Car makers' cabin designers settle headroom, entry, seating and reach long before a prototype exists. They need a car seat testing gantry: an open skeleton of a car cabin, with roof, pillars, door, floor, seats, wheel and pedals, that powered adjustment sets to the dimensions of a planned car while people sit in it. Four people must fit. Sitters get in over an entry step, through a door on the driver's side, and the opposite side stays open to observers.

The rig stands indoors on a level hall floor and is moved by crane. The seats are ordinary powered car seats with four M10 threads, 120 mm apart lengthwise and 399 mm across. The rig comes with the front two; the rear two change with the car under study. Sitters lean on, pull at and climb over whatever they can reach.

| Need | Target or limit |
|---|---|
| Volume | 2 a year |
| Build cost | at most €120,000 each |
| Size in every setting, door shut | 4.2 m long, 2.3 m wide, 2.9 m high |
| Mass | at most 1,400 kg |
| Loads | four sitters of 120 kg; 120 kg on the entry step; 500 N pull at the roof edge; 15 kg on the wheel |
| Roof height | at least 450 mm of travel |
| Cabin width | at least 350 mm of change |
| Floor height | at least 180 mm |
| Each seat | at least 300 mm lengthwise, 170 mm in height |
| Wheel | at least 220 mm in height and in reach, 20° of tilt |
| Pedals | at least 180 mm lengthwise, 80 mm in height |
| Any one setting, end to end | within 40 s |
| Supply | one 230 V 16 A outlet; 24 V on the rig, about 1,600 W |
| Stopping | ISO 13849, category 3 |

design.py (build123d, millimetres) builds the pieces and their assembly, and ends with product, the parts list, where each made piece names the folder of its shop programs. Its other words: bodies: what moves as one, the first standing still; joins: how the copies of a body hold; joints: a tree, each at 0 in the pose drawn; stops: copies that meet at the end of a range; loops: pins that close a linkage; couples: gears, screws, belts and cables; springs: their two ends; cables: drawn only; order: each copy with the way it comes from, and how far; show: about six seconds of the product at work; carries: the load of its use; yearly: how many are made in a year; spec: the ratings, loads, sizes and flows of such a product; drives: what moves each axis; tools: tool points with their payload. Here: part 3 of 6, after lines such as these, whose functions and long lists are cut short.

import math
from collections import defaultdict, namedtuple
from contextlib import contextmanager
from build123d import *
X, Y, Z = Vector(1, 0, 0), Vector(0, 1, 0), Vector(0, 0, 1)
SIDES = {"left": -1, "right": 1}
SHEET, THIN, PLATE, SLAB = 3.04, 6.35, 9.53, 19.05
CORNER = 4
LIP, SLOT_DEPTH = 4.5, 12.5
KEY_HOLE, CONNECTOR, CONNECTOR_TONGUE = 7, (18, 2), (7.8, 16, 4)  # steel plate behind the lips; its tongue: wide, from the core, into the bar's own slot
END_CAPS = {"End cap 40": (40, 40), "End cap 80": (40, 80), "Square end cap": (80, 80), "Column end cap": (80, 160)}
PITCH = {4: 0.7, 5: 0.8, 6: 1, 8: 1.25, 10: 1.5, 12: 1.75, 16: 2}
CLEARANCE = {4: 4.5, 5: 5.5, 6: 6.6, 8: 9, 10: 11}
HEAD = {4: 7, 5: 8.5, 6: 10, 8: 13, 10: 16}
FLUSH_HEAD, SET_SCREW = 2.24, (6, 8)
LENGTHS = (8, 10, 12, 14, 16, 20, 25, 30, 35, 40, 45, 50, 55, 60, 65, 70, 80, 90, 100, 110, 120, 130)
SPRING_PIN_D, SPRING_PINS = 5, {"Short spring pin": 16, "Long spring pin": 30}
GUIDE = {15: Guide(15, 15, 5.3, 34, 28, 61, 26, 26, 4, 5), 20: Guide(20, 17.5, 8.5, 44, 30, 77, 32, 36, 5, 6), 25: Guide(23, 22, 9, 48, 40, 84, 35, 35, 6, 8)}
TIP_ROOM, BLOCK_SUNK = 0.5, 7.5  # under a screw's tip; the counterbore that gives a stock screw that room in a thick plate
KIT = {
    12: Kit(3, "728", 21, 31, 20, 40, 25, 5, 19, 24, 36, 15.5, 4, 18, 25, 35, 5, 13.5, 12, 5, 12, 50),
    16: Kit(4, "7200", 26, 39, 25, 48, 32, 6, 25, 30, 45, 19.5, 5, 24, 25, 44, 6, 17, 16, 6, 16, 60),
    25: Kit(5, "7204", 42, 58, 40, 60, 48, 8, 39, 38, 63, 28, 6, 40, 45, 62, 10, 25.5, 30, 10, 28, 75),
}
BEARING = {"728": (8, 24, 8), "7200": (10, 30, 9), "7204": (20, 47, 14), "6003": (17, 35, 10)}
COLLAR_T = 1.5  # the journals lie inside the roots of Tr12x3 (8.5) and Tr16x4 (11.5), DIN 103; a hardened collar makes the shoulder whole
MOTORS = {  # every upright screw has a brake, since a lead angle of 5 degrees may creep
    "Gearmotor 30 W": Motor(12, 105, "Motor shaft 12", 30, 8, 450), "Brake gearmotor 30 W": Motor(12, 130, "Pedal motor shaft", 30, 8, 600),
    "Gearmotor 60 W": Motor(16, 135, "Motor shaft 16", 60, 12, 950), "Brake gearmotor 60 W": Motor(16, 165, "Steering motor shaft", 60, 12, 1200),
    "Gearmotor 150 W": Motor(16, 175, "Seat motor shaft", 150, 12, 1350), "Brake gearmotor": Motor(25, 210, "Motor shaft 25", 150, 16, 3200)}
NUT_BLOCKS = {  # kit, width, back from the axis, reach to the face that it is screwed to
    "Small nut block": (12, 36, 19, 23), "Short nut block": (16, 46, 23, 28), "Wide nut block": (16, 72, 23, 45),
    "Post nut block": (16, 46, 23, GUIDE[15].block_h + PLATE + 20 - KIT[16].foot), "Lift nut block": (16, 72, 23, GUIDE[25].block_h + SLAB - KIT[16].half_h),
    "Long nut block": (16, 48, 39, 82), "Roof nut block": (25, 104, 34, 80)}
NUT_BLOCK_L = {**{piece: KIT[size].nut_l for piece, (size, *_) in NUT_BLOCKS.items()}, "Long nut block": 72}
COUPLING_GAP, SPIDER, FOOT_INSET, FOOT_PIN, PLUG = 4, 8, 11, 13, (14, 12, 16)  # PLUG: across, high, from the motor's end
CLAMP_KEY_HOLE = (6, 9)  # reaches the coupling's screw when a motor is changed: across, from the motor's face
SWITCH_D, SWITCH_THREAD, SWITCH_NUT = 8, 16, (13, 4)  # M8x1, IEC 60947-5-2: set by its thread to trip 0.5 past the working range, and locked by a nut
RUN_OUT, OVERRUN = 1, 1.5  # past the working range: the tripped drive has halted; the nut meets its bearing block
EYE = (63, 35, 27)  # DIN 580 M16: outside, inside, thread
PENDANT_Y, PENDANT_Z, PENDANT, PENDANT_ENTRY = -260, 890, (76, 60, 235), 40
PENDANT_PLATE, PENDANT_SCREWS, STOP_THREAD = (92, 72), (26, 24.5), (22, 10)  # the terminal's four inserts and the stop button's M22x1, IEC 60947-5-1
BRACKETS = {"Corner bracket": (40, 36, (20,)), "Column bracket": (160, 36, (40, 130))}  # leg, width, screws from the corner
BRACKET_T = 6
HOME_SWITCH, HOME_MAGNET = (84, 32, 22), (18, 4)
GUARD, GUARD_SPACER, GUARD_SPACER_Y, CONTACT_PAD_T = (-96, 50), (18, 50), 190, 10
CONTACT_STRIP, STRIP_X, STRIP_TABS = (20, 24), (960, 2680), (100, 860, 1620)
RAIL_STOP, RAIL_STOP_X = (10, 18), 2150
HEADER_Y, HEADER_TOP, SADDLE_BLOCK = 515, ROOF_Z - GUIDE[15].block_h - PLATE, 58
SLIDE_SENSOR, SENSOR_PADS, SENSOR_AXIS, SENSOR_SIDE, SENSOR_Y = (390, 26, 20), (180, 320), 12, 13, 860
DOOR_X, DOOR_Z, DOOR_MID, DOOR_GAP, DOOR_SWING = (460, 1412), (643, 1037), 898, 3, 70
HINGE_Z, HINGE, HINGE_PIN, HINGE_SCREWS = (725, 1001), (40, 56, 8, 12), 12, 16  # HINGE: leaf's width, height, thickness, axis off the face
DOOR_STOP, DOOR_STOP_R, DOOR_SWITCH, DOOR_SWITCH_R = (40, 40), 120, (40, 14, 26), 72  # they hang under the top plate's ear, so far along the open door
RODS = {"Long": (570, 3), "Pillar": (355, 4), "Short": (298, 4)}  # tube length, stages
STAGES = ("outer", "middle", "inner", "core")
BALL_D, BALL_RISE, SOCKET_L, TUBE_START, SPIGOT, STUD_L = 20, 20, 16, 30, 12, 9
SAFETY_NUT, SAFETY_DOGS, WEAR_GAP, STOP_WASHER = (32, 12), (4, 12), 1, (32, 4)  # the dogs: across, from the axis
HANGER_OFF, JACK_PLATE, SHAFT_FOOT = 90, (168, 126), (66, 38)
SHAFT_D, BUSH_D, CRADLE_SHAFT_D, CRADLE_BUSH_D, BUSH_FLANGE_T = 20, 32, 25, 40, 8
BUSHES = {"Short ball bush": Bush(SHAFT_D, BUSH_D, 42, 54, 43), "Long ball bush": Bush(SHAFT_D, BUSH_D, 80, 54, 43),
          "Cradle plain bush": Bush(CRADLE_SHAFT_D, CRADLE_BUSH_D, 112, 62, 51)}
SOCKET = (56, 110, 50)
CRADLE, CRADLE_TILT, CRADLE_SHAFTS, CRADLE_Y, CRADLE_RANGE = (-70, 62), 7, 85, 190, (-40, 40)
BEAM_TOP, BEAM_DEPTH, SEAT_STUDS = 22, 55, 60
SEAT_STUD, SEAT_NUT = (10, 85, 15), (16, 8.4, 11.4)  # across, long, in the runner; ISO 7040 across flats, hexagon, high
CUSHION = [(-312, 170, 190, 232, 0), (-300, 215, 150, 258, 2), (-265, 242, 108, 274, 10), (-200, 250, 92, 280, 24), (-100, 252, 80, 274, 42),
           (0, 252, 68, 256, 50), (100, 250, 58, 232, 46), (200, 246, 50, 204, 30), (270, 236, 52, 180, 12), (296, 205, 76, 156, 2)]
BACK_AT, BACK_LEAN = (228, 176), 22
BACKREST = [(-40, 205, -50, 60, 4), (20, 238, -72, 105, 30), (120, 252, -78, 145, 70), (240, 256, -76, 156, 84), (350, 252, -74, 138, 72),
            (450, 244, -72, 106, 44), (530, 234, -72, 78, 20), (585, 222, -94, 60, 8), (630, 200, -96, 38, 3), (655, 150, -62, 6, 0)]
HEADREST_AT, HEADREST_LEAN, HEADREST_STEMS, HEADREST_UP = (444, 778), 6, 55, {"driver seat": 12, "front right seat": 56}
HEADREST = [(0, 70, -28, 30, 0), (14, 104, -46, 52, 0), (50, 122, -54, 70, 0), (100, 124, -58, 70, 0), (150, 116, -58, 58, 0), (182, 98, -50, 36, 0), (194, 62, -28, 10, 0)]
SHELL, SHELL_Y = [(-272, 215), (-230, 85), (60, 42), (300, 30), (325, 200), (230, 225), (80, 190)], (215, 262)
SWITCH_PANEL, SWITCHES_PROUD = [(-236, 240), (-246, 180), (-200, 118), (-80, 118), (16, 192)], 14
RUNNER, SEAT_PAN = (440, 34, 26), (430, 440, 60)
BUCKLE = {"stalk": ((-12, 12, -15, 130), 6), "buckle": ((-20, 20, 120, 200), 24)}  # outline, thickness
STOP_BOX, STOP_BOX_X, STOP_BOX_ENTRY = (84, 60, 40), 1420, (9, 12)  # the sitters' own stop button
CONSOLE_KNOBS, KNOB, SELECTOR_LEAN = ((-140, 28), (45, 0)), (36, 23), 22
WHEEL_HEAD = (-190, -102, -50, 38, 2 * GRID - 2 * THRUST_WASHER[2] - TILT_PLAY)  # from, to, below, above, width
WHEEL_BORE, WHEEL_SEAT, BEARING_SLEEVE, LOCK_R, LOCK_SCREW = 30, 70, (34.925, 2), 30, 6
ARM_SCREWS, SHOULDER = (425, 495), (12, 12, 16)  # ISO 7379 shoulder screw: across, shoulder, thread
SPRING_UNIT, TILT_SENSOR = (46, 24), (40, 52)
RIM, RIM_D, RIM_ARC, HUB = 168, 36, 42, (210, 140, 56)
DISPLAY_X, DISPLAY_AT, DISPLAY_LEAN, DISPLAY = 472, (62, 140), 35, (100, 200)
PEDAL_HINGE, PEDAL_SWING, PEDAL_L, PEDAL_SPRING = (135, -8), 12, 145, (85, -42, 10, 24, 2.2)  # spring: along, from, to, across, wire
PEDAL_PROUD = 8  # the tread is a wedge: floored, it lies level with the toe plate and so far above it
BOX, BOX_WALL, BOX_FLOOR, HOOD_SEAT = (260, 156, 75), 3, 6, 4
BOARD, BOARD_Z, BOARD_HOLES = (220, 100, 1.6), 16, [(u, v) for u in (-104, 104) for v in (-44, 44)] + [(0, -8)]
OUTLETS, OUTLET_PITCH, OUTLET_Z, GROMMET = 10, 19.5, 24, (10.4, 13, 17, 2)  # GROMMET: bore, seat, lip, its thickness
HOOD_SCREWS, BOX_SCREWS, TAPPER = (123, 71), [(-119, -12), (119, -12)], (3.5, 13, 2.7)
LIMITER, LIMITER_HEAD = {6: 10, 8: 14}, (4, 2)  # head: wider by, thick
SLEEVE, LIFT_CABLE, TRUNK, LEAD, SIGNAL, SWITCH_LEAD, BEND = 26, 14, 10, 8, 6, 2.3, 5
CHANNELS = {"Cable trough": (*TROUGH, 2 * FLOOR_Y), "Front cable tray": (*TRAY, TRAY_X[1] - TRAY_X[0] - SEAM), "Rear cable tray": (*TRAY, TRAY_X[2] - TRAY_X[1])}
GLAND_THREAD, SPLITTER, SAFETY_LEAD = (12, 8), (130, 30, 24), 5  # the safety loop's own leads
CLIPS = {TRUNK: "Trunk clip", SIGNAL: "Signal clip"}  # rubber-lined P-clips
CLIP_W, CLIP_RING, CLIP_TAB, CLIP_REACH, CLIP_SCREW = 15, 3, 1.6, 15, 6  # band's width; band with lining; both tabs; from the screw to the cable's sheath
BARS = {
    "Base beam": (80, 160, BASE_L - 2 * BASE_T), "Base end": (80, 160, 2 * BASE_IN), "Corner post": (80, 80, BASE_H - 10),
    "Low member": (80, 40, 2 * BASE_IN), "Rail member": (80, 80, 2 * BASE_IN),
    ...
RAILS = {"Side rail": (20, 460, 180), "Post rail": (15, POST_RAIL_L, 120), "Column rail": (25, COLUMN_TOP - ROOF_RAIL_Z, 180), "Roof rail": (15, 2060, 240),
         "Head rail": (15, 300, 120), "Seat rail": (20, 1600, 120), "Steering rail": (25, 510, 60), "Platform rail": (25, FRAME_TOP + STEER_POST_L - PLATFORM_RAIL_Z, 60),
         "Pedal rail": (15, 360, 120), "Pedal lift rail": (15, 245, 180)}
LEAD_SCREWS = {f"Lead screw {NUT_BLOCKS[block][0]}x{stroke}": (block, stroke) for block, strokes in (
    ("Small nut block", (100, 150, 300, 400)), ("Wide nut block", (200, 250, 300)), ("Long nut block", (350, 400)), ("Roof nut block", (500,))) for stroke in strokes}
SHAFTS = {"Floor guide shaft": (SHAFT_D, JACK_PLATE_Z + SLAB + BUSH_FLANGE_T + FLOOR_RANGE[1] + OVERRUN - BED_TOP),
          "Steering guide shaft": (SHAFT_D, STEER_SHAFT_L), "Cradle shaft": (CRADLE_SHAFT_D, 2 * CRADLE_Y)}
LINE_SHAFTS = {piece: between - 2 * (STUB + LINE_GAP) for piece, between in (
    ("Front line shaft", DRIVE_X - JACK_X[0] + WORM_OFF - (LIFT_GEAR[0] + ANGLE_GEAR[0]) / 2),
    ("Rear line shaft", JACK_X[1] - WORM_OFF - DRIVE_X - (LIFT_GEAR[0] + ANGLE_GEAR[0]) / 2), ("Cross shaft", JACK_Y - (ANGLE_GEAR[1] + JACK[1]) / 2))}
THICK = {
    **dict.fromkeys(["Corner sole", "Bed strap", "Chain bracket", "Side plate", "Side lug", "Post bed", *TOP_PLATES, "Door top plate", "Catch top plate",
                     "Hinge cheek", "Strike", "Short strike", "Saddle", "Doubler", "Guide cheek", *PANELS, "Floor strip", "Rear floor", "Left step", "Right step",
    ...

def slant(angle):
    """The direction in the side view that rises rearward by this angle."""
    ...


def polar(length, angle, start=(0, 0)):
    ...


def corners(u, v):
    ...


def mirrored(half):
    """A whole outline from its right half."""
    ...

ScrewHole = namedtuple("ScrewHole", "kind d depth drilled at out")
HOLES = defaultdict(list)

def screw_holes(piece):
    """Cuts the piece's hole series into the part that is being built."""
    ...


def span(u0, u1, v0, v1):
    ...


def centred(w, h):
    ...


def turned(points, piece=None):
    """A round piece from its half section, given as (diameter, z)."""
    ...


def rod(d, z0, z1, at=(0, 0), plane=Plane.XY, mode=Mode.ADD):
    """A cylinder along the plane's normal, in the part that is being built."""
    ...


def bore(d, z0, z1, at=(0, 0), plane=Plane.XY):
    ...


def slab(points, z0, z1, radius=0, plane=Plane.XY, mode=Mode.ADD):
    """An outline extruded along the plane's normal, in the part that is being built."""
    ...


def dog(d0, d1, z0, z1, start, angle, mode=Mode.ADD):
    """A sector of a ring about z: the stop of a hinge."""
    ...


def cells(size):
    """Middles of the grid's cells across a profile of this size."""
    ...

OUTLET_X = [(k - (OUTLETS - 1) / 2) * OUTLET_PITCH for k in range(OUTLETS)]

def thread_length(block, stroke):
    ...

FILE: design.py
def hinge_leaf(piece, way):
    """The fixed leaf is a round flange, and carries the pin."""
    w, h, t, off = HINGE
    low, high = sorted((way * 0.04, way * h / 2))
    with BuildPart() as part:
        if way < 0:
            rod(h, -off, t - off, (-20 - DOOR_GAP / 2, 0), Plane.XZ)
            split(bisect_by=Plane.YZ.offset(-off), keep=Keep.BOTTOM)
        else:
            slab(span(off, w, off - t, off), -h / 2, h / 2)
        slab(span(way * 4, way * (off + 0.5), off - t, off), low, high)
        rod(2 * off - 2, low, high)
        if way < 0:
            rod(HINGE_PIN, low, h / 2 + 0.1)
            rod(HINGE_PIN + 4, h / 2 + 0.1, h / 2 + 3)
        else:
            bore(HINGE_PIN + 0.06, 0, h / 2)
        screw_holes(piece)
    return part.part


def make_door_stop():
    d, length = DOOR_STOP
    return turned([(0, 0), (d, 0), (d, length - 3), (d - 6, length), (0, length)], "Door stop")


def housing(piece, size, radius=3):
    with BuildPart() as part:
        slab(centred(*size[:2]), 0, size[2], radius)
        screw_holes(piece)
    return part.part


def make_home_magnet():
    return turned(span(0, HOME_MAGNET[0], 0, HOME_MAGNET[1]), "Home magnet")


def make_contact_pad():
    """It is open over the guard plate's screws."""
    with BuildPart() as part:
        slab(span(*GUARD, -HEADER_Y, HEADER_Y), 0, CONTACT_PAD_T, 10)
        for at in corners(20, GUARD_SPACER_Y):
            bore(20, 0, CONTACT_PAD_T, at)
    return part.part


def make_contact_strip():
    """The rubber edge and its carrier, whose tabs reach the chord's slot."""
    (w, h), length = CONTACT_STRIP, STRIP_X[1] - STRIP_X[0]
    with BuildPart() as part:
        slab([(0, 0), (0, w), (4 - h, w), (-h, w - 4), (-h, 4), (4 - h, 0)], 0, length, plane=Plane.YZ)
        for u in STRIP_TABS:
            slab(span(u - 10, u + 10, -CORNER, 30), 0, 3, CORNER)
        screw_holes("Contact strip")
    return part.part


def make_guard_spacer():
    return turned(span(CLEARANCE[8], GUARD_SPACER[0], 0, GUARD_SPACER[1]))


def make_rail_stop():
    return turned(span(0, RAIL_STOP[0], 0, RAIL_STOP[1]), "Rail stop")


def make_power_socket():
    w, h, deep = SOCKET
    with BuildPart() as part:
        slab(centred(w, h), 0, 6, CORNER)
        slab(centred(w - 10, h - 36), 6, deep, 6)
        screw_holes("Power socket")
    return part.part


def make_pendant():
    w, t, h = PENDANT
    with BuildPart() as part:
        slab(centred(w, t), 0, h, 8)
        for u in (-w / 2 + 12, 0, w / 2 - 12):
            slab(span(u - 2, u + 2, -t / 2, 2 - t / 2), 6, h - 12, mode=Mode.SUBTRACT)
        rod(16, h, h + 12, (-w / 2 + 9, 18))  # enabling button
        slab(centred(w / 2, t - 8), 20, h - STOP_THREAD[1], mode=Mode.SUBTRACT)  # the safety lead's way to the stop button
        bore(SIGNAL + 1, -t / 2, 0, (0, PENDANT_ENTRY), Plane.XZ)
        screw_holes("Pendant")
    return part.part


def make_stop_housing():
    d, length = STOP_THREAD
    return turned([(0, -length), (d, -length), (d, 0), (50, 0), (50, 26), (44, 32), (14, 32), (14, 20), (0, 20)])


def make_stop_box():
    w, t, h = STOP_BOX
    with BuildPart() as part:
        add(housing("Stop box", STOP_BOX))
        slab(centred(w / 2, t - 8), 4, h - STOP_THREAD[1], mode=Mode.SUBTRACT)
        bore(SAFETY_LEAD + 1, 0, w / 2, STOP_BOX_ENTRY, Plane.YZ)
    return part.part


def make_stop_button():
    return turned([(0, 20), (14, 20), (14, 40), (30, 42), (32, 56), (24, 62), (0, 63)])


# ======== Car parts

def pad_flank(half, back, front, hollow):
    deep = front - back
    return [(0.55 * half, back), (0.9 * half, back + 0.1 * deep), (half, back + 0.45 * deep), (0.95 * half, front - 0.14 * deep),
            (0.8 * half, front - 0.02 * deep), (0.56 * half, front - 0.75 * hollow), (0.3 * half, front - hollow)]


def pad_section(half, back, front, hollow):
    """Across a cushion: a flat back, round flanks, two bolsters and the hollow between them."""
    right = pad_flank(half, back, front, hollow)
    with BuildSketch() as section:
        with BuildLine():
            Spline((0, back), *right, (0, front - hollow), *[(-u, v) for u, v in reversed(right)], periodic=True)
        make_face()
    return section.sketch


def pad(rows, plane):
    loft([plane.offset(row[0]) * pad_section(*row[1:]) for row in rows])


def upright(at, lean):
    """The plane of a backrest's sections: x across, y forward."""
    return Plane((at[0], 0, at[1]), Y, slant(90 - lean))


def make_seat():
    runners = Plane(slant(90 - CRADLE_TILT) * BEAM_TOP, slant(-CRADLE_TILT), slant(90 - CRADLE_TILT))
    with BuildPart() as part:
        pad(CUSHION, Plane.YZ)
        pad(BACKREST, upright(BACK_AT, BACK_LEAN))
        slab(centred(*SEAT_PAN[:2]), RUNNER[2], RUNNER[2] + SEAT_PAN[2], 20, runners)
        for s in SIDES.values():
            y = s * (CRADLE_Y + SLAB / 2)
            slab(span(-RUNNER[0] / 2, RUNNER[0] / 2, y - RUNNER[1] / 2, y + RUNNER[1] / 2), 0, RUNNER[2], plane=runners)
            slab(SHELL, *sorted(s * y for y in SHELL_Y), 28, Plane.XZ)
            bore(12, -130, 20, (s * HEADREST_STEMS, -20), upright(HEADREST_AT, HEADREST_LEAN))
        screw_holes("Seat")
    return part.part


def make_headrest():
    with BuildPart() as part:
        pad(HEADREST, Plane.XY)
        for s in SIDES.values():
            rod(12, -135, 40, (s * HEADREST_STEMS, -20))
    return part.part


def make_seat_panel():
    with BuildPart() as part:
        slab(SWITCH_PANEL, -4, 4, 14, Plane.XZ)
    return part.part


def make_seat_switches():
    """Shaped like the seat that they move."""
    with BuildPart() as part:
        slab([(-205, 158), (-200, 132), (-140, 134), (-118, 200), (-140, 206), (-158, 160)], -3, 3, 6, Plane.XZ)
        rod(46, -3, 3, (-184, 180), Plane.XZ)
    return part.part


def make_belt_buckle():
    with BuildPart() as part:
        for (size, t), radius in zip(BUCKLE.values(), (5, 8)):
            slab(span(*size), -t / 2, t / 2, radius, Plane.XZ)
    return part.part


def make_steering_wheel():
    """A yoke with two grips, open above; z points at the driver, x up."""
    with BuildPart() as part:
        slab(centred(HUB[1], HUB[0]), -95, HUB[2] - 95, 30)
        fillet(part.faces().sort_by(Axis.Z)[0].edges(), 14)
        add(turned([(0, -50), (126, -50), (126, 0), (112, 16), (70, 26), (0, 29)]))
        for side in (90, 270):
            with BuildSketch(Plane.XZ.rotated((0, 0, side - RIM_ARC))):
                with Locations((RIM, 0)):
                    Circle(RIM_D / 2)
            revolve(axis=Axis.Z, revolution_arc=2 * RIM_ARC)
            with Locations([polar(RIM, side + k * RIM_ARC) for k in (-1, 1)]):
                Sphere(RIM_D / 2 + 2)
        slab(mirrored([(90, -60), (RIM + 2, -11), (RIM + 2, 9), (60, -14)]), -26, 26, plane=Plane.YZ)
        low, across = polar(RIM, 90 + RIM_ARC)
        rod(RIM_D - 4, -across, across, (low, 0), Plane.XZ)
        rod(HEAD[LOCK_SCREW], WHEEL_HEAD[1] + 0.5, -95, (LOCK_R, 0))  # lock stop
        bore(22, -95, WHEEL_HEAD[1] + 30)
    return part.part


def make_spring_unit():
    d, length = SPRING_UNIT
    with BuildPart() as part:
        add(turned([(28, 0), (d, 0), (d, length), (0, length), (0, length - 3), (38, length - 3), (38, 3), (28, 3)]))
        slab(centred(20, 68), 0, 3, CORNER)
        bore(28, 0, 3)
        screw_holes("Spring unit")
    return part.part


def make_spring_unit_hub():
    with BuildPart() as part:
        add(turned(span(12, 22, 0, 20)))
        dog(20, 36, 6, 18, -20, 40)
    return part.part


def make_tilt_sensor():
    d, length = TILT_SENSOR
    with BuildPart() as part:
        slab(centred(30, 66), 0, 5, CORNER)
        rod(d, -length / 2, length / 2, (0, d / 2 + 1), Plane.YZ)
        screw_holes("Tilt sensor")
    return part.part


def make_display_head():
    """A geared head: two worm stages with their hand knobs, and a slanted pad."""
    face = Plane((DISPLAY_AT[0], 0, DISPLAY_AT[1]), Y, slant(DISPLAY_LEAN))
    with BuildPart() as part:
        slab(span(-82, 40, -35, 35), 0, 10, CORNER)
        slab(centred(44, 56), 10, 120, 6)
        rod(64, -30, 30, (8, 112), Plane.XZ)
        slab(centred(54, 44), -50, 0, 4, face)
        for at in ((-44, 60), (-30, 116), (6, 146)):
            rod(26, -34, 34, at, Plane.XZ)
        rod(20, -44, 0, (0, 60), Plane.YZ)
        for at in ((-30, 116), (6, 146)):
            rod(10, 34, 56, at, Plane.XZ)
            rod(30, 56, 72, at, Plane.XZ)
        screw_holes("Display head")
    return part.part


def make_selector():
    lever = Plane((0, 0, 20), slant(SELECTOR_LEAN), slant(90 + SELECTOR_LEAN))
    with BuildPart() as part:
        slab(span(-24, 50, -22, 36), -20, 20, 6, Plane.XZ)
        slab(span(-18, 48, -24, 24), 36, 46, 8)
        rod(26, 0, 56, (30, 0), lever)
        rod(12, 50, 110, (30, 0), lever)
        slab(span(10, 50, -17, 17), 92, 150, 10, lever)
        screw_holes("Selector")
    return part.part


def make_pedal_housing():
    """The hinge is the origin; x runs up the toe plate."""
    top, floor = -PEDAL_HINGE[1], PEDAL_SPRING[1]
    stop = [polar(10, 90 - PEDAL_SWING, polar(u, -PEDAL_SWING)) for u in (135, 120)]
    with BuildPart() as part:
        slab(span(-30, PEDAL_L - 5, -50, 50), floor - 5, top)
        slab(span(-30, PEDAL_L, -34, 34), floor, top, mode=Mode.SUBTRACT)
        slab(span(-30, -18, floor, -6), -34, 34, plane=Plane.XZ)
        slab([*stop, (stop[1][0], floor), (stop[0][0], floor)], -34, 34, plane=Plane.XZ)
        rod(8, -34, 34, plane=Plane.XZ)
        rod(18, floor, floor + 6, (PEDAL_SPRING[0], 0))
        screw_holes("Pedal housing")
    return part.part

def make_pedal():
    tread = Plane(slant(90 + PEDAL_SWING) * (PLATE - PEDAL_HINGE[1] + PEDAL_PROUD), slant(PEDAL_SWING), slant(90 + PEDAL_SWING))
    heel, tip = (tread.origin + tread.x_dir * u for u in (0, PEDAL_L))
    with BuildPart() as part:
        slab([(-28, -6), (-10, -6), (-6, -10), (8, -10), (24, 10), (PEDAL_L - 4, 10), (tip.X, tip.Z), (heel.X, heel.Z), (-12, 0), (-28, 0)], -33.8, 33.8, plane=Plane.XZ)
        for u in range(20, PEDAL_L, 20):
            slab(span(u - 3, u + 3, -28, 28), -1, 2, plane=tread)
        rod(16, 5, 10, (PEDAL_SPRING[0], 0))
        bore(8.1, -34, 34, plane=Plane.XZ)
    return part.part


# ======== Materials, finishes and bought parts

ALLOY, EXTRUDED, STEEL, ACETAL, LAMINATE = "aluminium 6061-T6", "aluminium 6063-T6", "structural steel S355", "acetal (POM)", "phenolic laminate"
BRIGHT, DARK = "aluminium", "#1c1c1e paint"
MADE = {
    **{piece: (EXTRUDED, BRIGHT) for piece in BARS},
    **{piece: (ALLOY, BRIGHT) for piece in (*THICK, *NUT_BLOCKS, "Sensor stand", "Wheel head", "Trolley spacer", *(f"{stage.title()} plug" for stage in STAGES))},
    **{f"{kind} {stage} tube": (ALLOY, BRIGHT) for kind, (_, stages) in RODS.items() for stage in STAGES[:stages]},
    **{piece: (ALLOY, DARK) for piece in ("Truss node", "Doubler", "Head cheek", "Catch arm", *(f"Bearing block {size}" for size in KIT))},
    **{f"{stage.title()} {ring}": (LAMINATE, "#8a7458 plastic") for ring, stages in (("gland", STAGES[:-1]), ("piston", STAGES[1:])) for stage in stages},
    **dict.fromkeys(["Wear pad", "Hinge shoe"], (ACETAL, "white plastic")),
    **{piece: ("stainless steel 303", "stainless steel") for piece in (*LINE_SHAFTS, "Wheel shaft")},
    "Bearing sleeve": (EXTRUDED, BRIGHT), "Step leg": (EXTRUDED, "#4a4a4c paint"), **dict.fromkeys(CHANNELS, (EXTRUDED, DARK)),
    "Corner cap": (STEEL, DARK), "Corner sole": (STEEL, DARK), "Strike": (STEEL, "zinc steel"), "Short strike": (STEEL, "zinc steel"),
    "Guide cheek": (ALLOY, "#77746e paint"), "Lift arm": (STEEL, "#6e6a68 paint"), "Lift link": (STEEL, DARK), "Tilt link": (STEEL, "zinc steel"),
    "Carriage": (STEEL, "zinc steel"),  # the whole roof's moment bends it between the chords and the guide blocks
    **dict.fromkeys(["Short inner tube", "Short core tube"], (STEEL, "zinc steel")),
    "Pivot pin": ("steel C45", "blackened steel"), "Pivot bush": ("phosphor bronze", "bronze"),
    "Junction box": ("PA12", "#c4c6c8 plastic"), "Box hood": ("PA12", "#c4c6c8 plastic"), "Dark junction box": ("PA12", "black plastic"), "Dark box hood": ("PA12", "black plastic"),
    "Distribution board": ("FR4", "green"),
}

STANDARD = {"Outer ring 6003": "BEARING 6003", "Inner ring 6003": "BEARING 6003", "Tapping screw": "TAPPING {}x{}".format(*TAPPER),
            "Set screw": "ISO4026 M{}x{}".format(*SET_SCREW), "Seat stud": "ROD M{}x{}".format(*SEAT_STUD), "Seat nut": f"ISO7040 M{SEAT_STUD[0]}",
            "Switch nut": f"ISO4035 M{SWITCH_D}x1", "Cable gland": f"GLAND M{GLAND_THREAD[0]}"}
Bought = namedtuple("Bought", "name material finish grams stud", defaults=(None, None))  # stud: a male thread (kind, d, from z, to z)
HARD, CAST, NYLON = "bearing steel 100Cr6", "aluminium A380", "PA6-GF30"
MOTOR_NAMES = {piece: f"DC gear motor 24 V {m.watts} W {m.ratio}:1 with {'spring brake, ' * piece.startswith('Brake')}absolute encoder and CAN drive" for piece, m in MOTORS.items()}
SCREW_NAMES = {12: "lead screw Tr12x3 with k5 journals, key and bronze flange nut", 16: "lead screw Tr16x4 with k5 journals, key and bronze flange nut",
               25: "ball screw 25x5 with k5 journals, key and safety flange nut"}
JACK_NAME, GEAR_NAME = "worm gearbox jack 5 kN 4:1 with turning lead screw Tr18x4, flange nut and safety nut", "crossed helical gearbox 1:1, 40 centres, 10 Nm"
LIFT_NAME = "DC right-angle gear motor 24 V 600 W 5:1 with spring brake, cam limit switches, absolute encoder and CAN drive"
PILLAR_NAME = "lifting pillar actuator 24 V 60 W, 1 kN, 250 stroke, with worm drive, brake, limit switches, CAN drive and a switch socket at its top"
POST_SENSOR_NAME, SLIDE_SENSOR_NAME = "linear position sensor 250 stroke with CAN output", "linear position sensor 300 stroke with CAN output"
RAM_NAME = "trunnion linear actuator 24 V 150 W, 8 kN, 100 stroke, with brake, limit switches and CAN drive"
SHIFT_NAME = "in-line linear actuator 24 V 40 W, 1 kN, 80 stroke, with limit switches and CAN drive"
PEDAL_RAM_NAME = "in-line linear actuator 24 V 80 W, 1.5 kN, 200 stroke, with brake, limit switches and CAN drive"
TILT_NAME = "guided linear actuator 24 V 30 W, 2 kN, 45 stroke, with brake, limit switches and CAN drive"
SEAT_NAME, PEDAL_NAME = "powered car seat 24 V with headrest and belt buckle", "floor pedal unit with return spring"
BALL_NAME, HINGE_NAME, UNIT_NAME = "wide-angle axial ball joint M8", "heavy friction torque hinge for profile 8, 4 Nm, rated 4 kN", "centring spring unit with clamp hub"
BOUGHT = {
    **{f"Slot nut M{d}": Bought(f"T-slot nut 8 M{d}", "mild steel S235", "zinc steel") for d in (4, 5, 6, 8)},
    "Connector plate": Bought("anti-twist plate of the standard connector for slot 8", "mild steel S235", "zinc steel"),
    **{piece: Bought(f"profile guide rail size {size}, {length} long", HARD, "steel") for piece, (size, length, _) in RAILS.items()},
    **{f"Guide block {size}": Bought(f"ball guide block size {size} with wipers", HARD, "steel", grams) for size, grams in ((15, 180), (20, 300), (25, 510))},
    **{piece: Bought(f"ground shaft {d} h6, {length} long, ends machined to order", "hardened shaft steel", "chrome") for piece, (d, length) in SHAFTS.items()},
    **{piece: Bought(f"flanged linear {piece.split()[1]} bush {b.bore} x {b.outside} x {b.length}", HARD if "ball" in piece else "steel C45", "steel") for piece, b in BUSHES.items()},
    **{piece: Bought(SCREW_NAMES[NUT_BLOCKS[block][0]], "steel C45", "steel") for piece, (block, _) in LEAD_SCREWS.items()},
    **{f"Thrust collar {size}": Bought(f"hardened support washer {BEARING[kit.bearing][0]} x {kit.collar} x {COLLAR_T}", HARD, "steel") for size, kit in KIT.items()},
    **{f"Flange nut {size}": Bought(SCREW_NAMES[size], *((HARD, "steel") if size == 25 else ("phosphor bronze", "bronze"))) for size in KIT},
    **{f"Coupling {size}": Bought(f"jaw coupling {kit.coupling_d} with keyed clamp hubs", ALLOY, BRIGHT) for size, kit in KIT.items()},
    **{f"{ring} ring {kit.bearing}": Bought(f"sealed angular contact ball bearing {kit.bearing}", HARD, "steel") for ring in ("Outer", "Inner") for kit in KIT.values()},
    **{piece: Bought(f"ISO 8752 spring pin {SPRING_PIN_D} x {length}", "spring steel", "blackened steel") for piece, length in SPRING_PINS.items()},
    **{m.shaft: Bought(MOTOR_NAMES[piece], "steel C45", "steel") for piece, m in MOTORS.items()},
    **{piece: Bought(MOTOR_NAMES[piece], CAST, "#8d8a86 paint" if m.watts == 60 else DARK, m.grams) for piece, m in MOTORS.items()},
    **{f"Limit switch {size}": Bought(f"inductive limit switch M8x1 x {kit.switch_l}, 24 V, 1.5 mm on all metals", "stainless steel 304", "stainless steel", 15, ("fine", SWITCH_D, 0, -kit.switch_l))
       for size, kit in KIT.items()},
    "Line coupling": Bought("jaw coupling 30 with clamp hubs, one keyed and one cross-drilled", ALLOY, BRIGHT),
    "Jack housing": Bought(JACK_NAME, CAST, DARK, 800), "Jack worm": Bought(JACK_NAME, "steel C45", "steel"),
    "Jack screw": Bought(JACK_NAME, "steel C45", "steel"), **dict.fromkeys(["Jack nut", "Safety nut"], Bought(JACK_NAME, "phosphor bronze", "bronze")),
    "Angle gear housing": Bought(GEAR_NAME, CAST, DARK, 900), **dict.fromkeys(["Angle gear input", "Angle gear output"], Bought(GEAR_NAME, "steel C45", "steel")),
    "Stop washer": Bought("countersunk shaft end washer {} x {} for M6".format(*STOP_WASHER), "steel C45", "blackened steel"),
    "Lift motor": Bought(LIFT_NAME, CAST, DARK, 5500), "Lift motor shaft": Bought(LIFT_NAME, "steel C45", "steel"),
    "Pillar case": Bought(PILLAR_NAME, EXTRUDED, BRIGHT, 3500), "Pillar ram": Bought(PILLAR_NAME, EXTRUDED, BRIGHT, 4500),
    "Post sensor": Bought(POST_SENSOR_NAME, EXTRUDED, BRIGHT, 400), "Sensor gland": Bought(POST_SENSOR_NAME, NYLON, "black plastic"),
    "Post sensor rod": Bought(POST_SENSOR_NAME, "stainless steel 304", "stainless steel"),
    "Slide sensor": Bought(SLIDE_SENSOR_NAME, EXTRUDED, BRIGHT, 380), "Slide sensor rod": Bought(SLIDE_SENSOR_NAME, "stainless steel 304", "stainless steel"),
    "Seat actuator": Bought(RAM_NAME, CAST, "#8a8886 paint", 2000), "Seat actuator motor": Bought(RAM_NAME, NYLON, "black plastic", 1400),
    "Seat actuator rod": Bought(RAM_NAME, "steel C45", "steel"),
    "Shift actuator": Bought(SHIFT_NAME, CAST, "#3a302a paint", 550), "Shift rod": Bought(SHIFT_NAME, "stainless steel 304", "stainless steel"),
    "Pedal actuator": Bought(PEDAL_RAM_NAME, EXTRUDED, BRIGHT, 2800), "Pedal actuator rod": Bought(PEDAL_RAM_NAME, "stainless steel 304", "stainless steel", 700),
    "Tilt actuator": Bought(TILT_NAME, EXTRUDED, BRIGHT, 1200), "Tilt yoke": Bought(TILT_NAME, "steel C45", "steel"),
    "Ball stud": Bought(BALL_NAME, "steel C45", "zinc steel", None, ("tap", 8, -BALL_RISE, -BALL_RISE - STUD_L)),
    "Ball socket": Bought(BALL_NAME, "steel C45", "zinc steel", None, ("tap", 8, SOCKET_L, SOCKET_L + 12)),
    **dict.fromkeys(["Fixed leaf", "Door leaf"], Bought(HINGE_NAME, "stainless steel 304", "stainless steel")),
    "Door stop": Bought("polyurethane-coated steel stop roller 40 x 40, M10 inside", "mild steel S235", "#a8935e plastic", 190),
    "Door switch": Bought("inductive block switch 24 V, 4 mm on all metals", NYLON, "black plastic", 25),
    "Magnetic catch": Bought("magnetic catch bar 225 long with buffer face, 20 N on each strike", NYLON, "black plastic", 220),
    "Shoulder screw": Bought("ISO 7379 shoulder screw 12 x 12 M10", "alloy steel 42CrMo4", "blackened steel", None, ("tap", 10, 0, -SHOULDER[2])),
    "Thrust washer": Bought("thrust washer 12 x 24 x 1.5", "phosphor bronze", "bronze"),
    "Grommet": Bought("slit strain-relief cable grommet for a 13 hole", "rubber EPDM", "black rubber"),
    **{piece: Bought(f"rubber-lined cable P-clip {d} x {CLIP_W} for M{CLIP_SCREW}", "mild steel S235", "zinc steel") for d, piece in CLIPS.items()},
    "Energy chain": Bought("energy chain 30 x 18 inside, pitch 30, with end brackets", NYLON, "#b8b6ae plastic"),
    "Trunnion bush": Bought("PTFE-lined plain bush 16 x 18 x 10", "phosphor bronze", "bronze"),
    **{f"Limiter M{d}": Bought(f"headed compression limiter sleeve for M{d} in a {BOX_FLOOR} wall", "brass C360", "brass") for d in LIMITER},
    "Circlip": Bought("DIN 471 circlip 20 x 1.2", "spring steel", "blackened steel"),
    "Levelling foot": Bought("levelling foot 56 with M8 stud and a height ring of its own", "mild steel S235", "black plastic", None, ("tap", 8, 0, 11)),
    "Lifting eye": Bought("DIN 580 lifting eye bolt M16", "mild steel S235", "zinc steel", None, ("tap", 16, 0, -EYE[2])),
    **{piece: Bought(f"die-cast profile bracket {leg} x {leg}", CAST, BRIGHT) for piece, (leg, _, _) in BRACKETS.items()},
    **{piece: Bought(f"profile end cap {w} x {h}", NYLON, "black plastic") for piece, (w, h) in END_CAPS.items()},
    "Clamp knob": Bought("star knob screw 36 M8x20", NYLON, "black plastic", 35, ("tap", 8, 0, -20)),
    "Home switch": Bought("magnetic home switch 24 V", NYLON, "#d8d4c4 plastic", 70),
    "Home magnet": Bought("pot magnet 18 x 4, countersunk for M4", "mild steel S235", "chrome"),
    "Contact strip": Bought("safety contact strip switch 24 V in carrier, trips at 50 N, 8 overtravel", "TPE", "#b4b2ac plastic", 700),
    "Contact pad": Bought("self-adhesive safety contact pad switch 24 V, trips at 50 N, 5 overtravel", "TPE", "#8e8c88 plastic", 600),
    "Guard spacer": Bought("spacer sleeve {} x {} for M8".format(*GUARD_SPACER), ALLOY, BRIGHT),
    "Rail stop": Bought("stop sleeve {} x {} for M4".format(*RAIL_STOP), NYLON, "black plastic"),
    "Step foot": Bought("safety switching bumper 44 x 53, 24 V, 30 overtravel, M8 stud", "TPE", "#c9c9c2 plastic", 90, ("tap", 8, 0, 12)),
    "Safety splitter": Bought("passive splitter for two-channel safety leads, six keyed M8 sockets", NYLON, "black plastic", 90),
    "Stop box": Bought("button box with one M22 hole", "PC", "black plastic", 110),
    "Power socket": Bought("heavy-duty keyed connector in surface housing, 24 V 70 A with signal poles", CAST, DARK, 320),
    "Pendant": Bought("jog terminal 24 V with enabling button", "ABS", "#b9bcc6 plastic", 650),
    "Stop housing": Bought("emergency stop switch, two channels", "PC", "yellow plastic", 60, ("fine", STOP_THREAD[0], 0, -STOP_THREAD[1])),
    "Stop button": Bought("emergency stop switch, two channels", "PC", "red plastic", 15),
    "Seat": Bought(SEAT_NAME, "mild steel S235", "#202022 plastic", 23000), "Headrest": Bought(SEAT_NAME, "PP", "#202022 plastic", 1100),
    "Seat panel": Bought(SEAT_NAME, "ABS", "#8c8c8a plastic"), "Seat switches": Bought(SEAT_NAME, "ABS", "black plastic"), "Belt buckle": Bought(SEAT_NAME, "ABS", "black plastic", 250),
    "Steering wheel": Bought("car steering yoke with clamp hub", CAST, "#2a2b2d plastic", 2600),
    "Spring unit": Bought(UNIT_NAME, CAST, BRIGHT, 160), "Spring unit hub": Bought(UNIT_NAME, "steel C45", "steel"),
    "Tilt sensor": Bought("inclinometer 24 V with CAN output", ALLOY, BRIGHT, 140),
    "Display head": Bought("geared pan and tilt head", CAST, "#4a3426 paint", 1200),
    "Selector": Bought("car selector lever module, unwired", NYLON, "black plastic", 450),
    "Pedal housing": Bought(PEDAL_NAME, NYLON, "black plastic"), "Pedal": Bought(PEDAL_NAME, "mild steel S235", "#55565a paint", 450),
    "Pedal spring": Bought(PEDAL_NAME, "spring steel", "steel", 20),
}


# ======== Layout: where each copy stands, what fastens it, and in which order it goes in

COPIES, BODIES, FASTENERS = defaultdict(list), defaultdict(list, base=[]), {}
JOINS, JOINTS, LOOPS, COUPLES, DRIVES, SPRINGS, STOPS = [], [], [], [], [], [], []
GROUPS, BENCHES = [], [[]]
PLUGS, BOXES, SWITCHED, CABLES, TELESCOPES, NAMED = {}, {}, [], [], [], {}


class Copy:
    """One copy of a piece, with its own axes. A flat piece whose axes are left-handed lies turned over."""

    def __init__(self, piece, body, origin, z=Z, x=None, y=None):
        self.piece, self.body, self.origin, self.z = piece, body, Vector(origin), z
        self.x = x if x is not None else Plane(origin, z_dir=z).x_dir
        self.y = y if y is not None else z.cross(self.x)
        over = piece in THICK and self.x.cross(self.y).dot(z) < 0
        self.plane = Plane(self.at(w=THICK[piece]), self.x, -z) if over else Plane(origin, self.x, z)
        COPIES[piece].append(self.plane.location)
        self.name = f"{piece}-{len(COPIES[piece])}"
        BODIES[body].append(self.name)

    def at(self, u=0, v=0, w=0):
        return self.origin + self.x * u + self.y * v + self.z * w

    def points(self, pattern, w=0):
        return [self.at(u, v, w) for u, v in pattern]

    def hole(self, kind, d, depth, mouth, out, drilled=0):
        axes = (self.plane.x_dir, self.plane.y_dir, self.plane.z_dir)
        at, way = (tuple(round(v.dot(a), 10) + 0.0 for a in axes) for v in (mouth - self.plane.origin, out))
        new = ScrewHole(kind, d, round(depth, 8), drilled, at, way)
        middle = lambda h: [a - b * h.depth / 2 for a, b in zip(h.at, h.out)]
        series = HOLES[SAME_SHAPE.get(self.piece, self.piece)]
        same = [h for h in series if h.d == d and min(math.dist(middle(h), middle(new)), math.dist(h.at, at)) < 0.01]
        if not same:
            series.append(new)
        elif new.depth > same[0].depth:
            series[series.index(same[0])] = new


SAME_SHAPE = {"Dark junction box": "Junction box", "Dark box hood": "Box hood"}


def move(names, way, travel):
    """A step of the order; way is one direction, or a list of straight moves."""
    return {"put": names, "path": way} if isinstance(way, list) else {"put": names, "from": way, "travel": travel}


def step(copies, way, travel=60, **more):
    BENCHES[-1].append({**move([c.name for c in copies], way, travel), **more})
    return copies


def put(piece, body, origin, z=Z, x=None, y=None, way=None, travel=60):
    return step([Copy(piece, body, origin, z, x, y)], z if way is None else way, travel)[0]


@contextmanager
def onto(steps):
    BENCHES.append(steps)
    yield steps
    BENCHES.pop()


@contextmanager
def bench(name, way, travel=60):
    """What is put inside is built aside, and then goes in as one."""
    with onto([]) as steps:
        yield steps
    GROUPS.append({"group": name, "steps": steps})
    BENCHES[-1].append(move(["@" + name], way, travel))


def join(a, b, how):
    JOINS.append([a.name, b.name, how])


def bar(piece, body, start, along, across, way=Z, travel=100):
    """A length of profile. It gets its slot nuts and connector screws before it goes in."""
    copy = Copy(piece, body, start, along, across)
    copy.w, copy.h, copy.length = BARS[piece]
    copy.nuts, copy.open_end = [], None
    with bench(f"{copy.name.lower()} loaded", way, travel) as copy.steps:
        step([copy], Z)
    return copy


def screws(kind, d, length, body, seats, out, clear=2, aside=None):
    piece = f"{kind} M{d}x{length}"
    FASTENERS[piece] = (kind, d, length)
    return step([Copy(piece, body, seat, out) for seat in seats], out if aside is None else [out * (length + clear), aside], length + clear)


def slot_nuts(d, points, out, into):
    if into.open_end is not None:
        return step([Copy(f"Slot nut M{d}", into.body, p, out, into.z) for p in points], into.open_end, into.length / 2)
    if not into.nuts:
        into.steps.insert(1, move(into.nuts, into.z, into.length + 10))
    into.nuts += [Copy(f"Slot nut M{d}", into.body, p, out, into.z).name for p in points]


def tap(d, point, out, into, bite):
    """A thread for a screw that goes in by bite: through a flat piece, in a profile's core, or blind."""
    if into.piece in THICK and THICK[into.piece] <= SLAB and abs(out.dot(into.z)) > 0.99:
        into.hole("tap", d, THICK[into.piece], point, out)
    elif into.piece in BOUGHT:
        into.hole("tap", d, math.ceil(bite + TIP_ROOM + 0.01), point, out)
    else:
        depth = math.ceil(bite + 1.5 * PITCH[d])
        into.hole("tap", d, depth, point, out, 0 if into.piece in BARS else math.ceil(depth + 2 * PITCH[d]))


def fasten(d, points, out, held, into, grip=None, kind="Screw", sunk=0, bite=None, under=None, spacer=0, clear=2, aside=None):
    """Screws through held (and under it, a flat piece or a spacer) into threads, or into slot nuts. The points lie on the face of into."""
    points, packing = [Vector(p) for p in points], THICK[under.piece] if under else spacer
    grip = grip or THICK[held.piece]
    top = packing + grip
    in_slot = into.piece in BARS and abs(out.dot(into.z)) < 0.1
    most = bite or (SLOT_DEPTH - 0.5 if in_slot else THICK[into.piece] if into.piece in THICK and abs(out.dot(into.z)) > 0.99 else 3 * d)
    fitting = [length for length in LENGTHS if length - top + sunk <= most]
    length = next((length for length in fitting if length - top + sunk >= 1.4 * d and not in_slot), fitting[-1])
    for p in points:
        held.hole("clear", CLEARANCE[d], grip, p + out * top, out)
        if under:
            under.hole("clear", CLEARANCE[d], packing, p + out * packing, out)
        if sunk:
            held.hole("sunk", HEAD[d] + 1, sunk, p + out * top, out)
        if kind == "Flush screw":
            held.hole("flush", FLUSH_HEAD * d, (FLUSH_HEAD * d - CLEARANCE[d]) / 2, p + out * top, out)
        if not in_slot:
            tap(d, p, out, into, length - top + sunk)
    if in_slot:
        slot_nuts(d, points, out, into)
    return screws(kind, d, length, held.body, [p + out * (top - sunk) for p in points], out, sunk + clear, aside)


def dowel(point, out, into):
    """A spring pin that stands half out of a face."""
    length = SPRING_PINS["Short spring pin"]
    pin = put("Short spring pin", into.body, point - out * length / 2, out, travel=length)
    onto_dowel(into, pin, 1)
    return pin


def onto_dowel(copy, pin, side=-1):
    half = SPRING_PINS[pin.piece] / 2
    copy.hole("blind", SPRING_PIN_D, half + 0.5, pin.at(w=half), pin.z * side, half + 0.5)
    join(pin, copy, "press")


def cores(copy, end, pick=None):
    """Core holes at one end of a profile: two across the diagonal, unless others are picked."""
    us, vs = cells(copy.w), cells(copy.h)
    return copy.points(pick or sorted({(us[0], vs[0]), (us[-1], vs[-1])}), end * copy.length)


def connect(copy, end, other, pick=None, steps=None):
    """Profile connectors: button screws in the cores, whose heads and steel plates run in the other's slot and are drawn tight through a key hole."""
    out, points = copy.z * (2 * end - 1), cores(copy, end, pick)
    through = other.w if abs(out.dot(other.x)) > 0.9 else other.h
    for p in points:
        tap(8, p, out, copy, 20 - LIP)
        other.hole("clear", KEY_HOLE, through, p + out * through, out)
    with onto(copy.steps if steps is None else steps):
        step([Copy("Connector plate", copy.body, p, out, other.z * (1 if (p - copy.origin).dot(other.z) > -1 else -1)) for p in points], out, 10)
        screws("Button screw", 8, 20, copy.body, [p + out * (LIP + CONNECTOR[1]) for p in points], out)


def cap(copy, end):
    piece = next(piece for piece, size in END_CAPS.items() if sorted(size) == sorted((copy.w, copy.h)))
    join(put(piece, copy.body, copy.at(w=end * copy.length), copy.z * (2 * end - 1), copy.y if copy.w > copy.h else copy.x, travel=15), copy, "press")


def angle(piece, body, corner, first, first_way, second, second_way):
    """A bracket in the corner between two profiles; each way runs along that profile's face."""
    copy = put(piece, body, corner, second_way, first_way, way=(first_way + second_way).normalized(), travel=30)
    for into, along, out in ((first, first_way, second_way), (second, second_way, first_way)):
        fasten(8, [copy.origin + along * u for u in BRACKETS[piece][2]], out, copy, into, BRACKET_T, "Button screw")


def joint(name, kind, on, at, axis, limits=None, **more):
    """Each moving body has the name of the joint that carries it."""
    JOINTS.append({"name": name, "type": kind, "on": on, "moves": name, "at": at, "axis": axis, **({"range": list(limits)} if limits else {}), **more})


def drive(name, by, rated, speed, brake=False):
    DRIVES.append({"joint": name, "by": [c.name for c in by], "rated": rated, "peak": 1.5 * rated, "speed": speed, **({"brake": True} if brake else {})})


def rail(piece, start, along, up, on):
    size, length, pitch = RAILS[piece]
    copy = put(piece, on.body, start, up, along, travel=25)
    gaps = int((length - 30) // pitch)
    fasten(GUIDE[size].screw, [copy.at(length / 2 + (k - gaps / 2) * pitch) for k in range(gaps + 1)], up, copy, on, GUIDE[size].height, sunk=GUIDE[size].sunk)
    return copy


def blocks(size, body, points, along, up, way, travel):
    return step([Copy(f"Guide block {size}", body, p, up, along) for p in points], way, travel)


def onto_blocks(plate, carriers, kind="Screw", **more):
    for block in carriers:
        g = GUIDE[int(block.piece[-2:])]
        points = block.points(corners(g.along / 2, g.across / 2), g.block_h)
        for point in points:
            block.hole("tap", g.screw, g.thread, point, block.z)
        fasten(g.screw, points, block.z, plate, block, kind=kind, bite=g.thread - TIP_ROOM, **more)


def bearing(name, fixed, turning, origin, z, way):
    return step([Copy(f"Outer ring {name}", fixed, origin, z), Copy(f"Inner ring {name}", turning, origin, z)], way, 110)


def screw_drive(name, block_piece, motor_piece, at, axis, limits, toward, up, foot, reach, on, rated, speed, carrier=None):
    """A slide with its lead screw. at: the nut block's middle; toward: the motor's side; up: out of the profile's face; foot: toward its slot.
    Given a carrier, the nut stands still on that body and the screw travels.
    The two bearings face each other, so each takes the thrust one way. The shim that sets their end play is left out"""
    size = NUT_BLOCKS[block_piece][0]
    kit, fixed, turning, stroke = KIT[size], on.body, f"{name} screw", limits[1] - limits[0]
    journal, block_l = BEARING[kit.bearing][2] + COLLAR_T, NUT_BLOCK_L[block_piece]
    start = Vector(at) + toward * (min(v * axis.dot(toward) for v in limits) - block_l / 2 - OVERRUN)
    end = start + toward * thread_length(block_piece, stroke)
    pins = [dowel(face + out * kit.length / 2 + foot * (kit.foot - FOOT_PIN) - up * kit.half_h, up, on) for face, out in ((start, -toward), (end, toward))]
    with bench(f"{name} drive", up, 80):
        block = put(block_piece, carrier or name, Vector(at) - toward * block_l / 2, toward, reach)
        spindle = Copy(f"Lead screw {size}x{stroke}", turning, start, toward)
        nut = Copy(f"Flange nut {size}", block.body, block.at(w=block_l), toward, reach)
        step([spindle, nut], toward, (nut.origin - start).length + journal + 2)
        fasten(kit.screw, nut.points([(-kit.nut_holes, 0), (kit.nut_holes, 0)]), toward, nut, block, kit.flange_t, "Flush screw")
        seats, switches = [], []
        for face, out in ((start, -toward), (end, toward)):
            put(f"Thrust collar {size}", turning, face, out, travel=kit.length)
            outer, inner = bearing(kit.bearing, fixed, turning, face + out * COLLAR_T, out, out)
            if face is end:
                hub = put(f"Coupling {size}", turning, end + toward * (kit.length - COUPLING_GAP - kit.coupling_l), toward, travel=25)
            with bench(f"{name} bearing block {len(seats) + 1}", out, kit.length):
                seat = put(f"Bearing block {size}", fixed, face + out * kit.length, -out, foot)
                seat.hole("fine", SWITCH_D, SWITCH_THREAD + 1, seat.at(-kit.foot, 0, kit.length), -out, SWITCH_THREAD + 4)
                seat.hole("blind", SWITCH_D + 0.5, kit.length - SWITCH_THREAD, seat.at(-kit.foot), out, kit.length - SWITCH_THREAD)
                seat.hole("clear", CLAMP_KEY_HOLE[0], 2 * kit.half_h, seat.at(-round(kit.coupling_d / 4), kit.half_h, CLAMP_KEY_HOLE[1]), seat.y)
                switches.append(put(f"Limit switch {size}", fixed, seat.at(-kit.foot, 0, kit.length + kit.flange_t * (face is end)), -out, travel=kit.switch_l + 2))
                put("Switch nut", fixed, seat.at(-kit.foot, 0, kit.length * (face is end)), -toward, seat.y, travel=20)
            join(outer, seat, "press")
            join(inner, spindle, "press")  # the k5 journal is drawn at its nominal size
            seats.append(seat)
        motor, shaft = step([Copy(motor_piece, fixed, seat.origin, toward, -up if size == 25 else up), Copy(MOTORS[motor_piece].shaft, turning, seat.origin, toward)], toward, 30)
        fasten(kit.screw, motor.points(corners(kit.motor_holes, kit.motor_holes)[:2]), toward, motor, seat, kit.flange_t, bite=1.4 * kit.screw + 1.6, clear=MOTORS[motor_piece].length)
    for seat, pin in zip(seats, pins):
        onto_dowel(seat, pin)
        fasten(kit.foot_screw, [seat.at(kit.foot, 0, w) - up * kit.half_h for w in (FOOT_INSET, kit.length - FOOT_INSET)], up, seat, on, 2 * kit.half_h)
    join(hub, spindle, "clamp")
    join(hub, shaft, "clamp")
    joint(name, "slide", carrier or fixed, at, axis, (limits[0] - RUN_OUT, limits[1] + RUN_OUT))
    joint(turning, "hinge", fixed, at, axis)
    COUPLES.append({"follows": turning, "drive": name, "ratio": (360 if carrier else -360) / kit.lead, "between": [spindle.name, nut.name], "unit": True})
    drive(name, [motor, shaft], rated, speed, motor_piece.startswith("Brake"))
    PLUGS[name] = (fixed, motor.at(kit.motor_d / 2 + PLUG[1], 0, MOTORS[motor_piece].length - PLUG[2]), motor.x)
    SWITCHED.append((kit, motor, switches, foot, foot if reach.dot(foot) < -0.5 else -foot))
    return block


def onto_nut(plate, block, **more):
    size, _, _, reach = NUT_BLOCKS[block.piece]
    kit = KIT[size]
    fasten(kit.mount_screw, [block.at(reach, v, kit.nut_l / 2) for v in (-kit.mount, kit.mount)], block.x, plate, block, **more)


def guide_post(piece, at, on):
    """A ground shaft, pressed into a foot and locked by a set screw."""
    with bench(f"guide post {len(COPIES['Shaft foot']) + 1}", Z):
        foot = put("Shaft foot", on.body, at, Z, X)
        shaft = put(piece, on.body, at)
        join(shaft, foot, "press")
        foot.hole("tap", SET_SCREW[0], (SHAFT_FOOT[1] - SHAFT_D) / 2 + 1, foot.at(0, SHAFT_FOOT[1] / 2, SLAB / 2), Y)
        put("Set screw", on.body, foot.at(0, SHAFT_D / 2 + SET_SCREW[1], SLAB / 2), Y, travel=12)
    fasten(8, foot.points([(-20, 0), (20, 0)]), Z, foot, on)
    return shaft


def bush(piece, at, out, along, into):
    copy = put(piece, into.body, at, out, along, travel=BUSHES[piece].length)
    fasten(5, copy.points([polar(BUSHES[piece].holes / 2, turn) for turn in range(45, 360, 90)]), out, copy, into, BUSH_FLANGE_T)
    return copy


def junction_box(name, at, out, outlets, on, dark=False):
    """at lies on the line of its two screws."""
    box_piece, hood_piece = list(SAME_SHAPE) if dark else SAME_SHAPE.values()
    d, kind, pattern = (8, "Button screw", [(-20, -20), (20, -20)]) if name == "front" else (6, "Screw", BOX_SCREWS)
    BOXES[name] = box = put(box_piece, on.body, Vector(at) - outlets * pattern[0][1], out, outlets.cross(out), travel=20)
    for point in box.points(pattern):
        box.hole("clear", LIMITER[d] + 0.3, BOX_FLOOR, point, -out)
        put(f"Limiter M{d}", on.body, point, out, travel=30)
    fasten(d, box.points(pattern), out, box, on, BOX_FLOOR + LIMITER_HEAD[1], kind)
    step([Copy("Grommet", on.body, box.at(u, way * BOX[1] / 2, OUTLET_Z), box.y * way) for way, spots in ((1, OUTLET_X), (-1, [0])) for u in spots], out, 20)
    for piece, z, seat, pattern in (("Distribution board", BOARD_Z, BOARD_Z + BOARD[2], BOARD_HOLES), (hood_piece, 0, OUTLET_Z + HOOD_SEAT, corners(*HOOD_SCREWS))):
        put(piece, on.body, box.at(w=z), out, box.x, travel=30)
        step([Copy("Tapping screw", on.body, p, out) for p in box.points(pattern, seat)], out, BOX[2] - 10)


def splitter(name, at, out, on):
    NAMED[f"{name} splitter"] = box = put("Safety splitter", on.body, at, out, Z.cross(out))
    fasten(4, box.points([(k * (SPLITTER[0] / 2 - 7), 0) for k in (-1, 1)]), out, box, on, SPLITTER[2], sunk=12)


def clip(loop, d, at, out, toward, on, under=None):
    """One end of a service loop. at: the screw, on the face of on; toward: from there to the cable."""
    NAMED[loop, d, on.body] = copy = put(CLIPS[d], on.body, Vector(at) + out * (THICK[under.piece] if under else 0), out, toward, travel=20)
    fasten(CLIP_SCREW, [at], out, copy, on, CLIP_TAB, under=under)


def stop_button(box, height):
    box.hole("fine", STOP_THREAD[0], STOP_THREAD[1] + 1, box.at(w=height), Z)
    step([Copy(piece, box.body, box.at(w=height)) for piece in ("Stop housing", "Stop button")], Z, 15)


def slide_sensor(name, case_body, rod_body, mouth, eye, side, case_on, eye_on):
    """A linear potentiometer that lies level."""
    along = (Vector(mouth) - Vector(eye)).normalized()
    case, slider = step([Copy("Slide sensor", case_body, mouth, along, side), Copy("Slide sensor rod", rod_body, eye, along, side)], Z, 30)
    for z, into in zip(SENSOR_PADS, case_on):
        fasten(4, [case.at(SENSOR_SIDE, 0, z) - Z * SENSOR_AXIS], Z, case, into, 2 * SENSOR_AXIS)
    fasten(4, [slider.origin - Z * SENSOR_AXIS], Z, slider, eye_on, 2 * SENSOR_AXIS)
    PLUGS[f"{name} sensor"] = (case_body, case.at(w=SLIDE_SENSOR[0]), along)
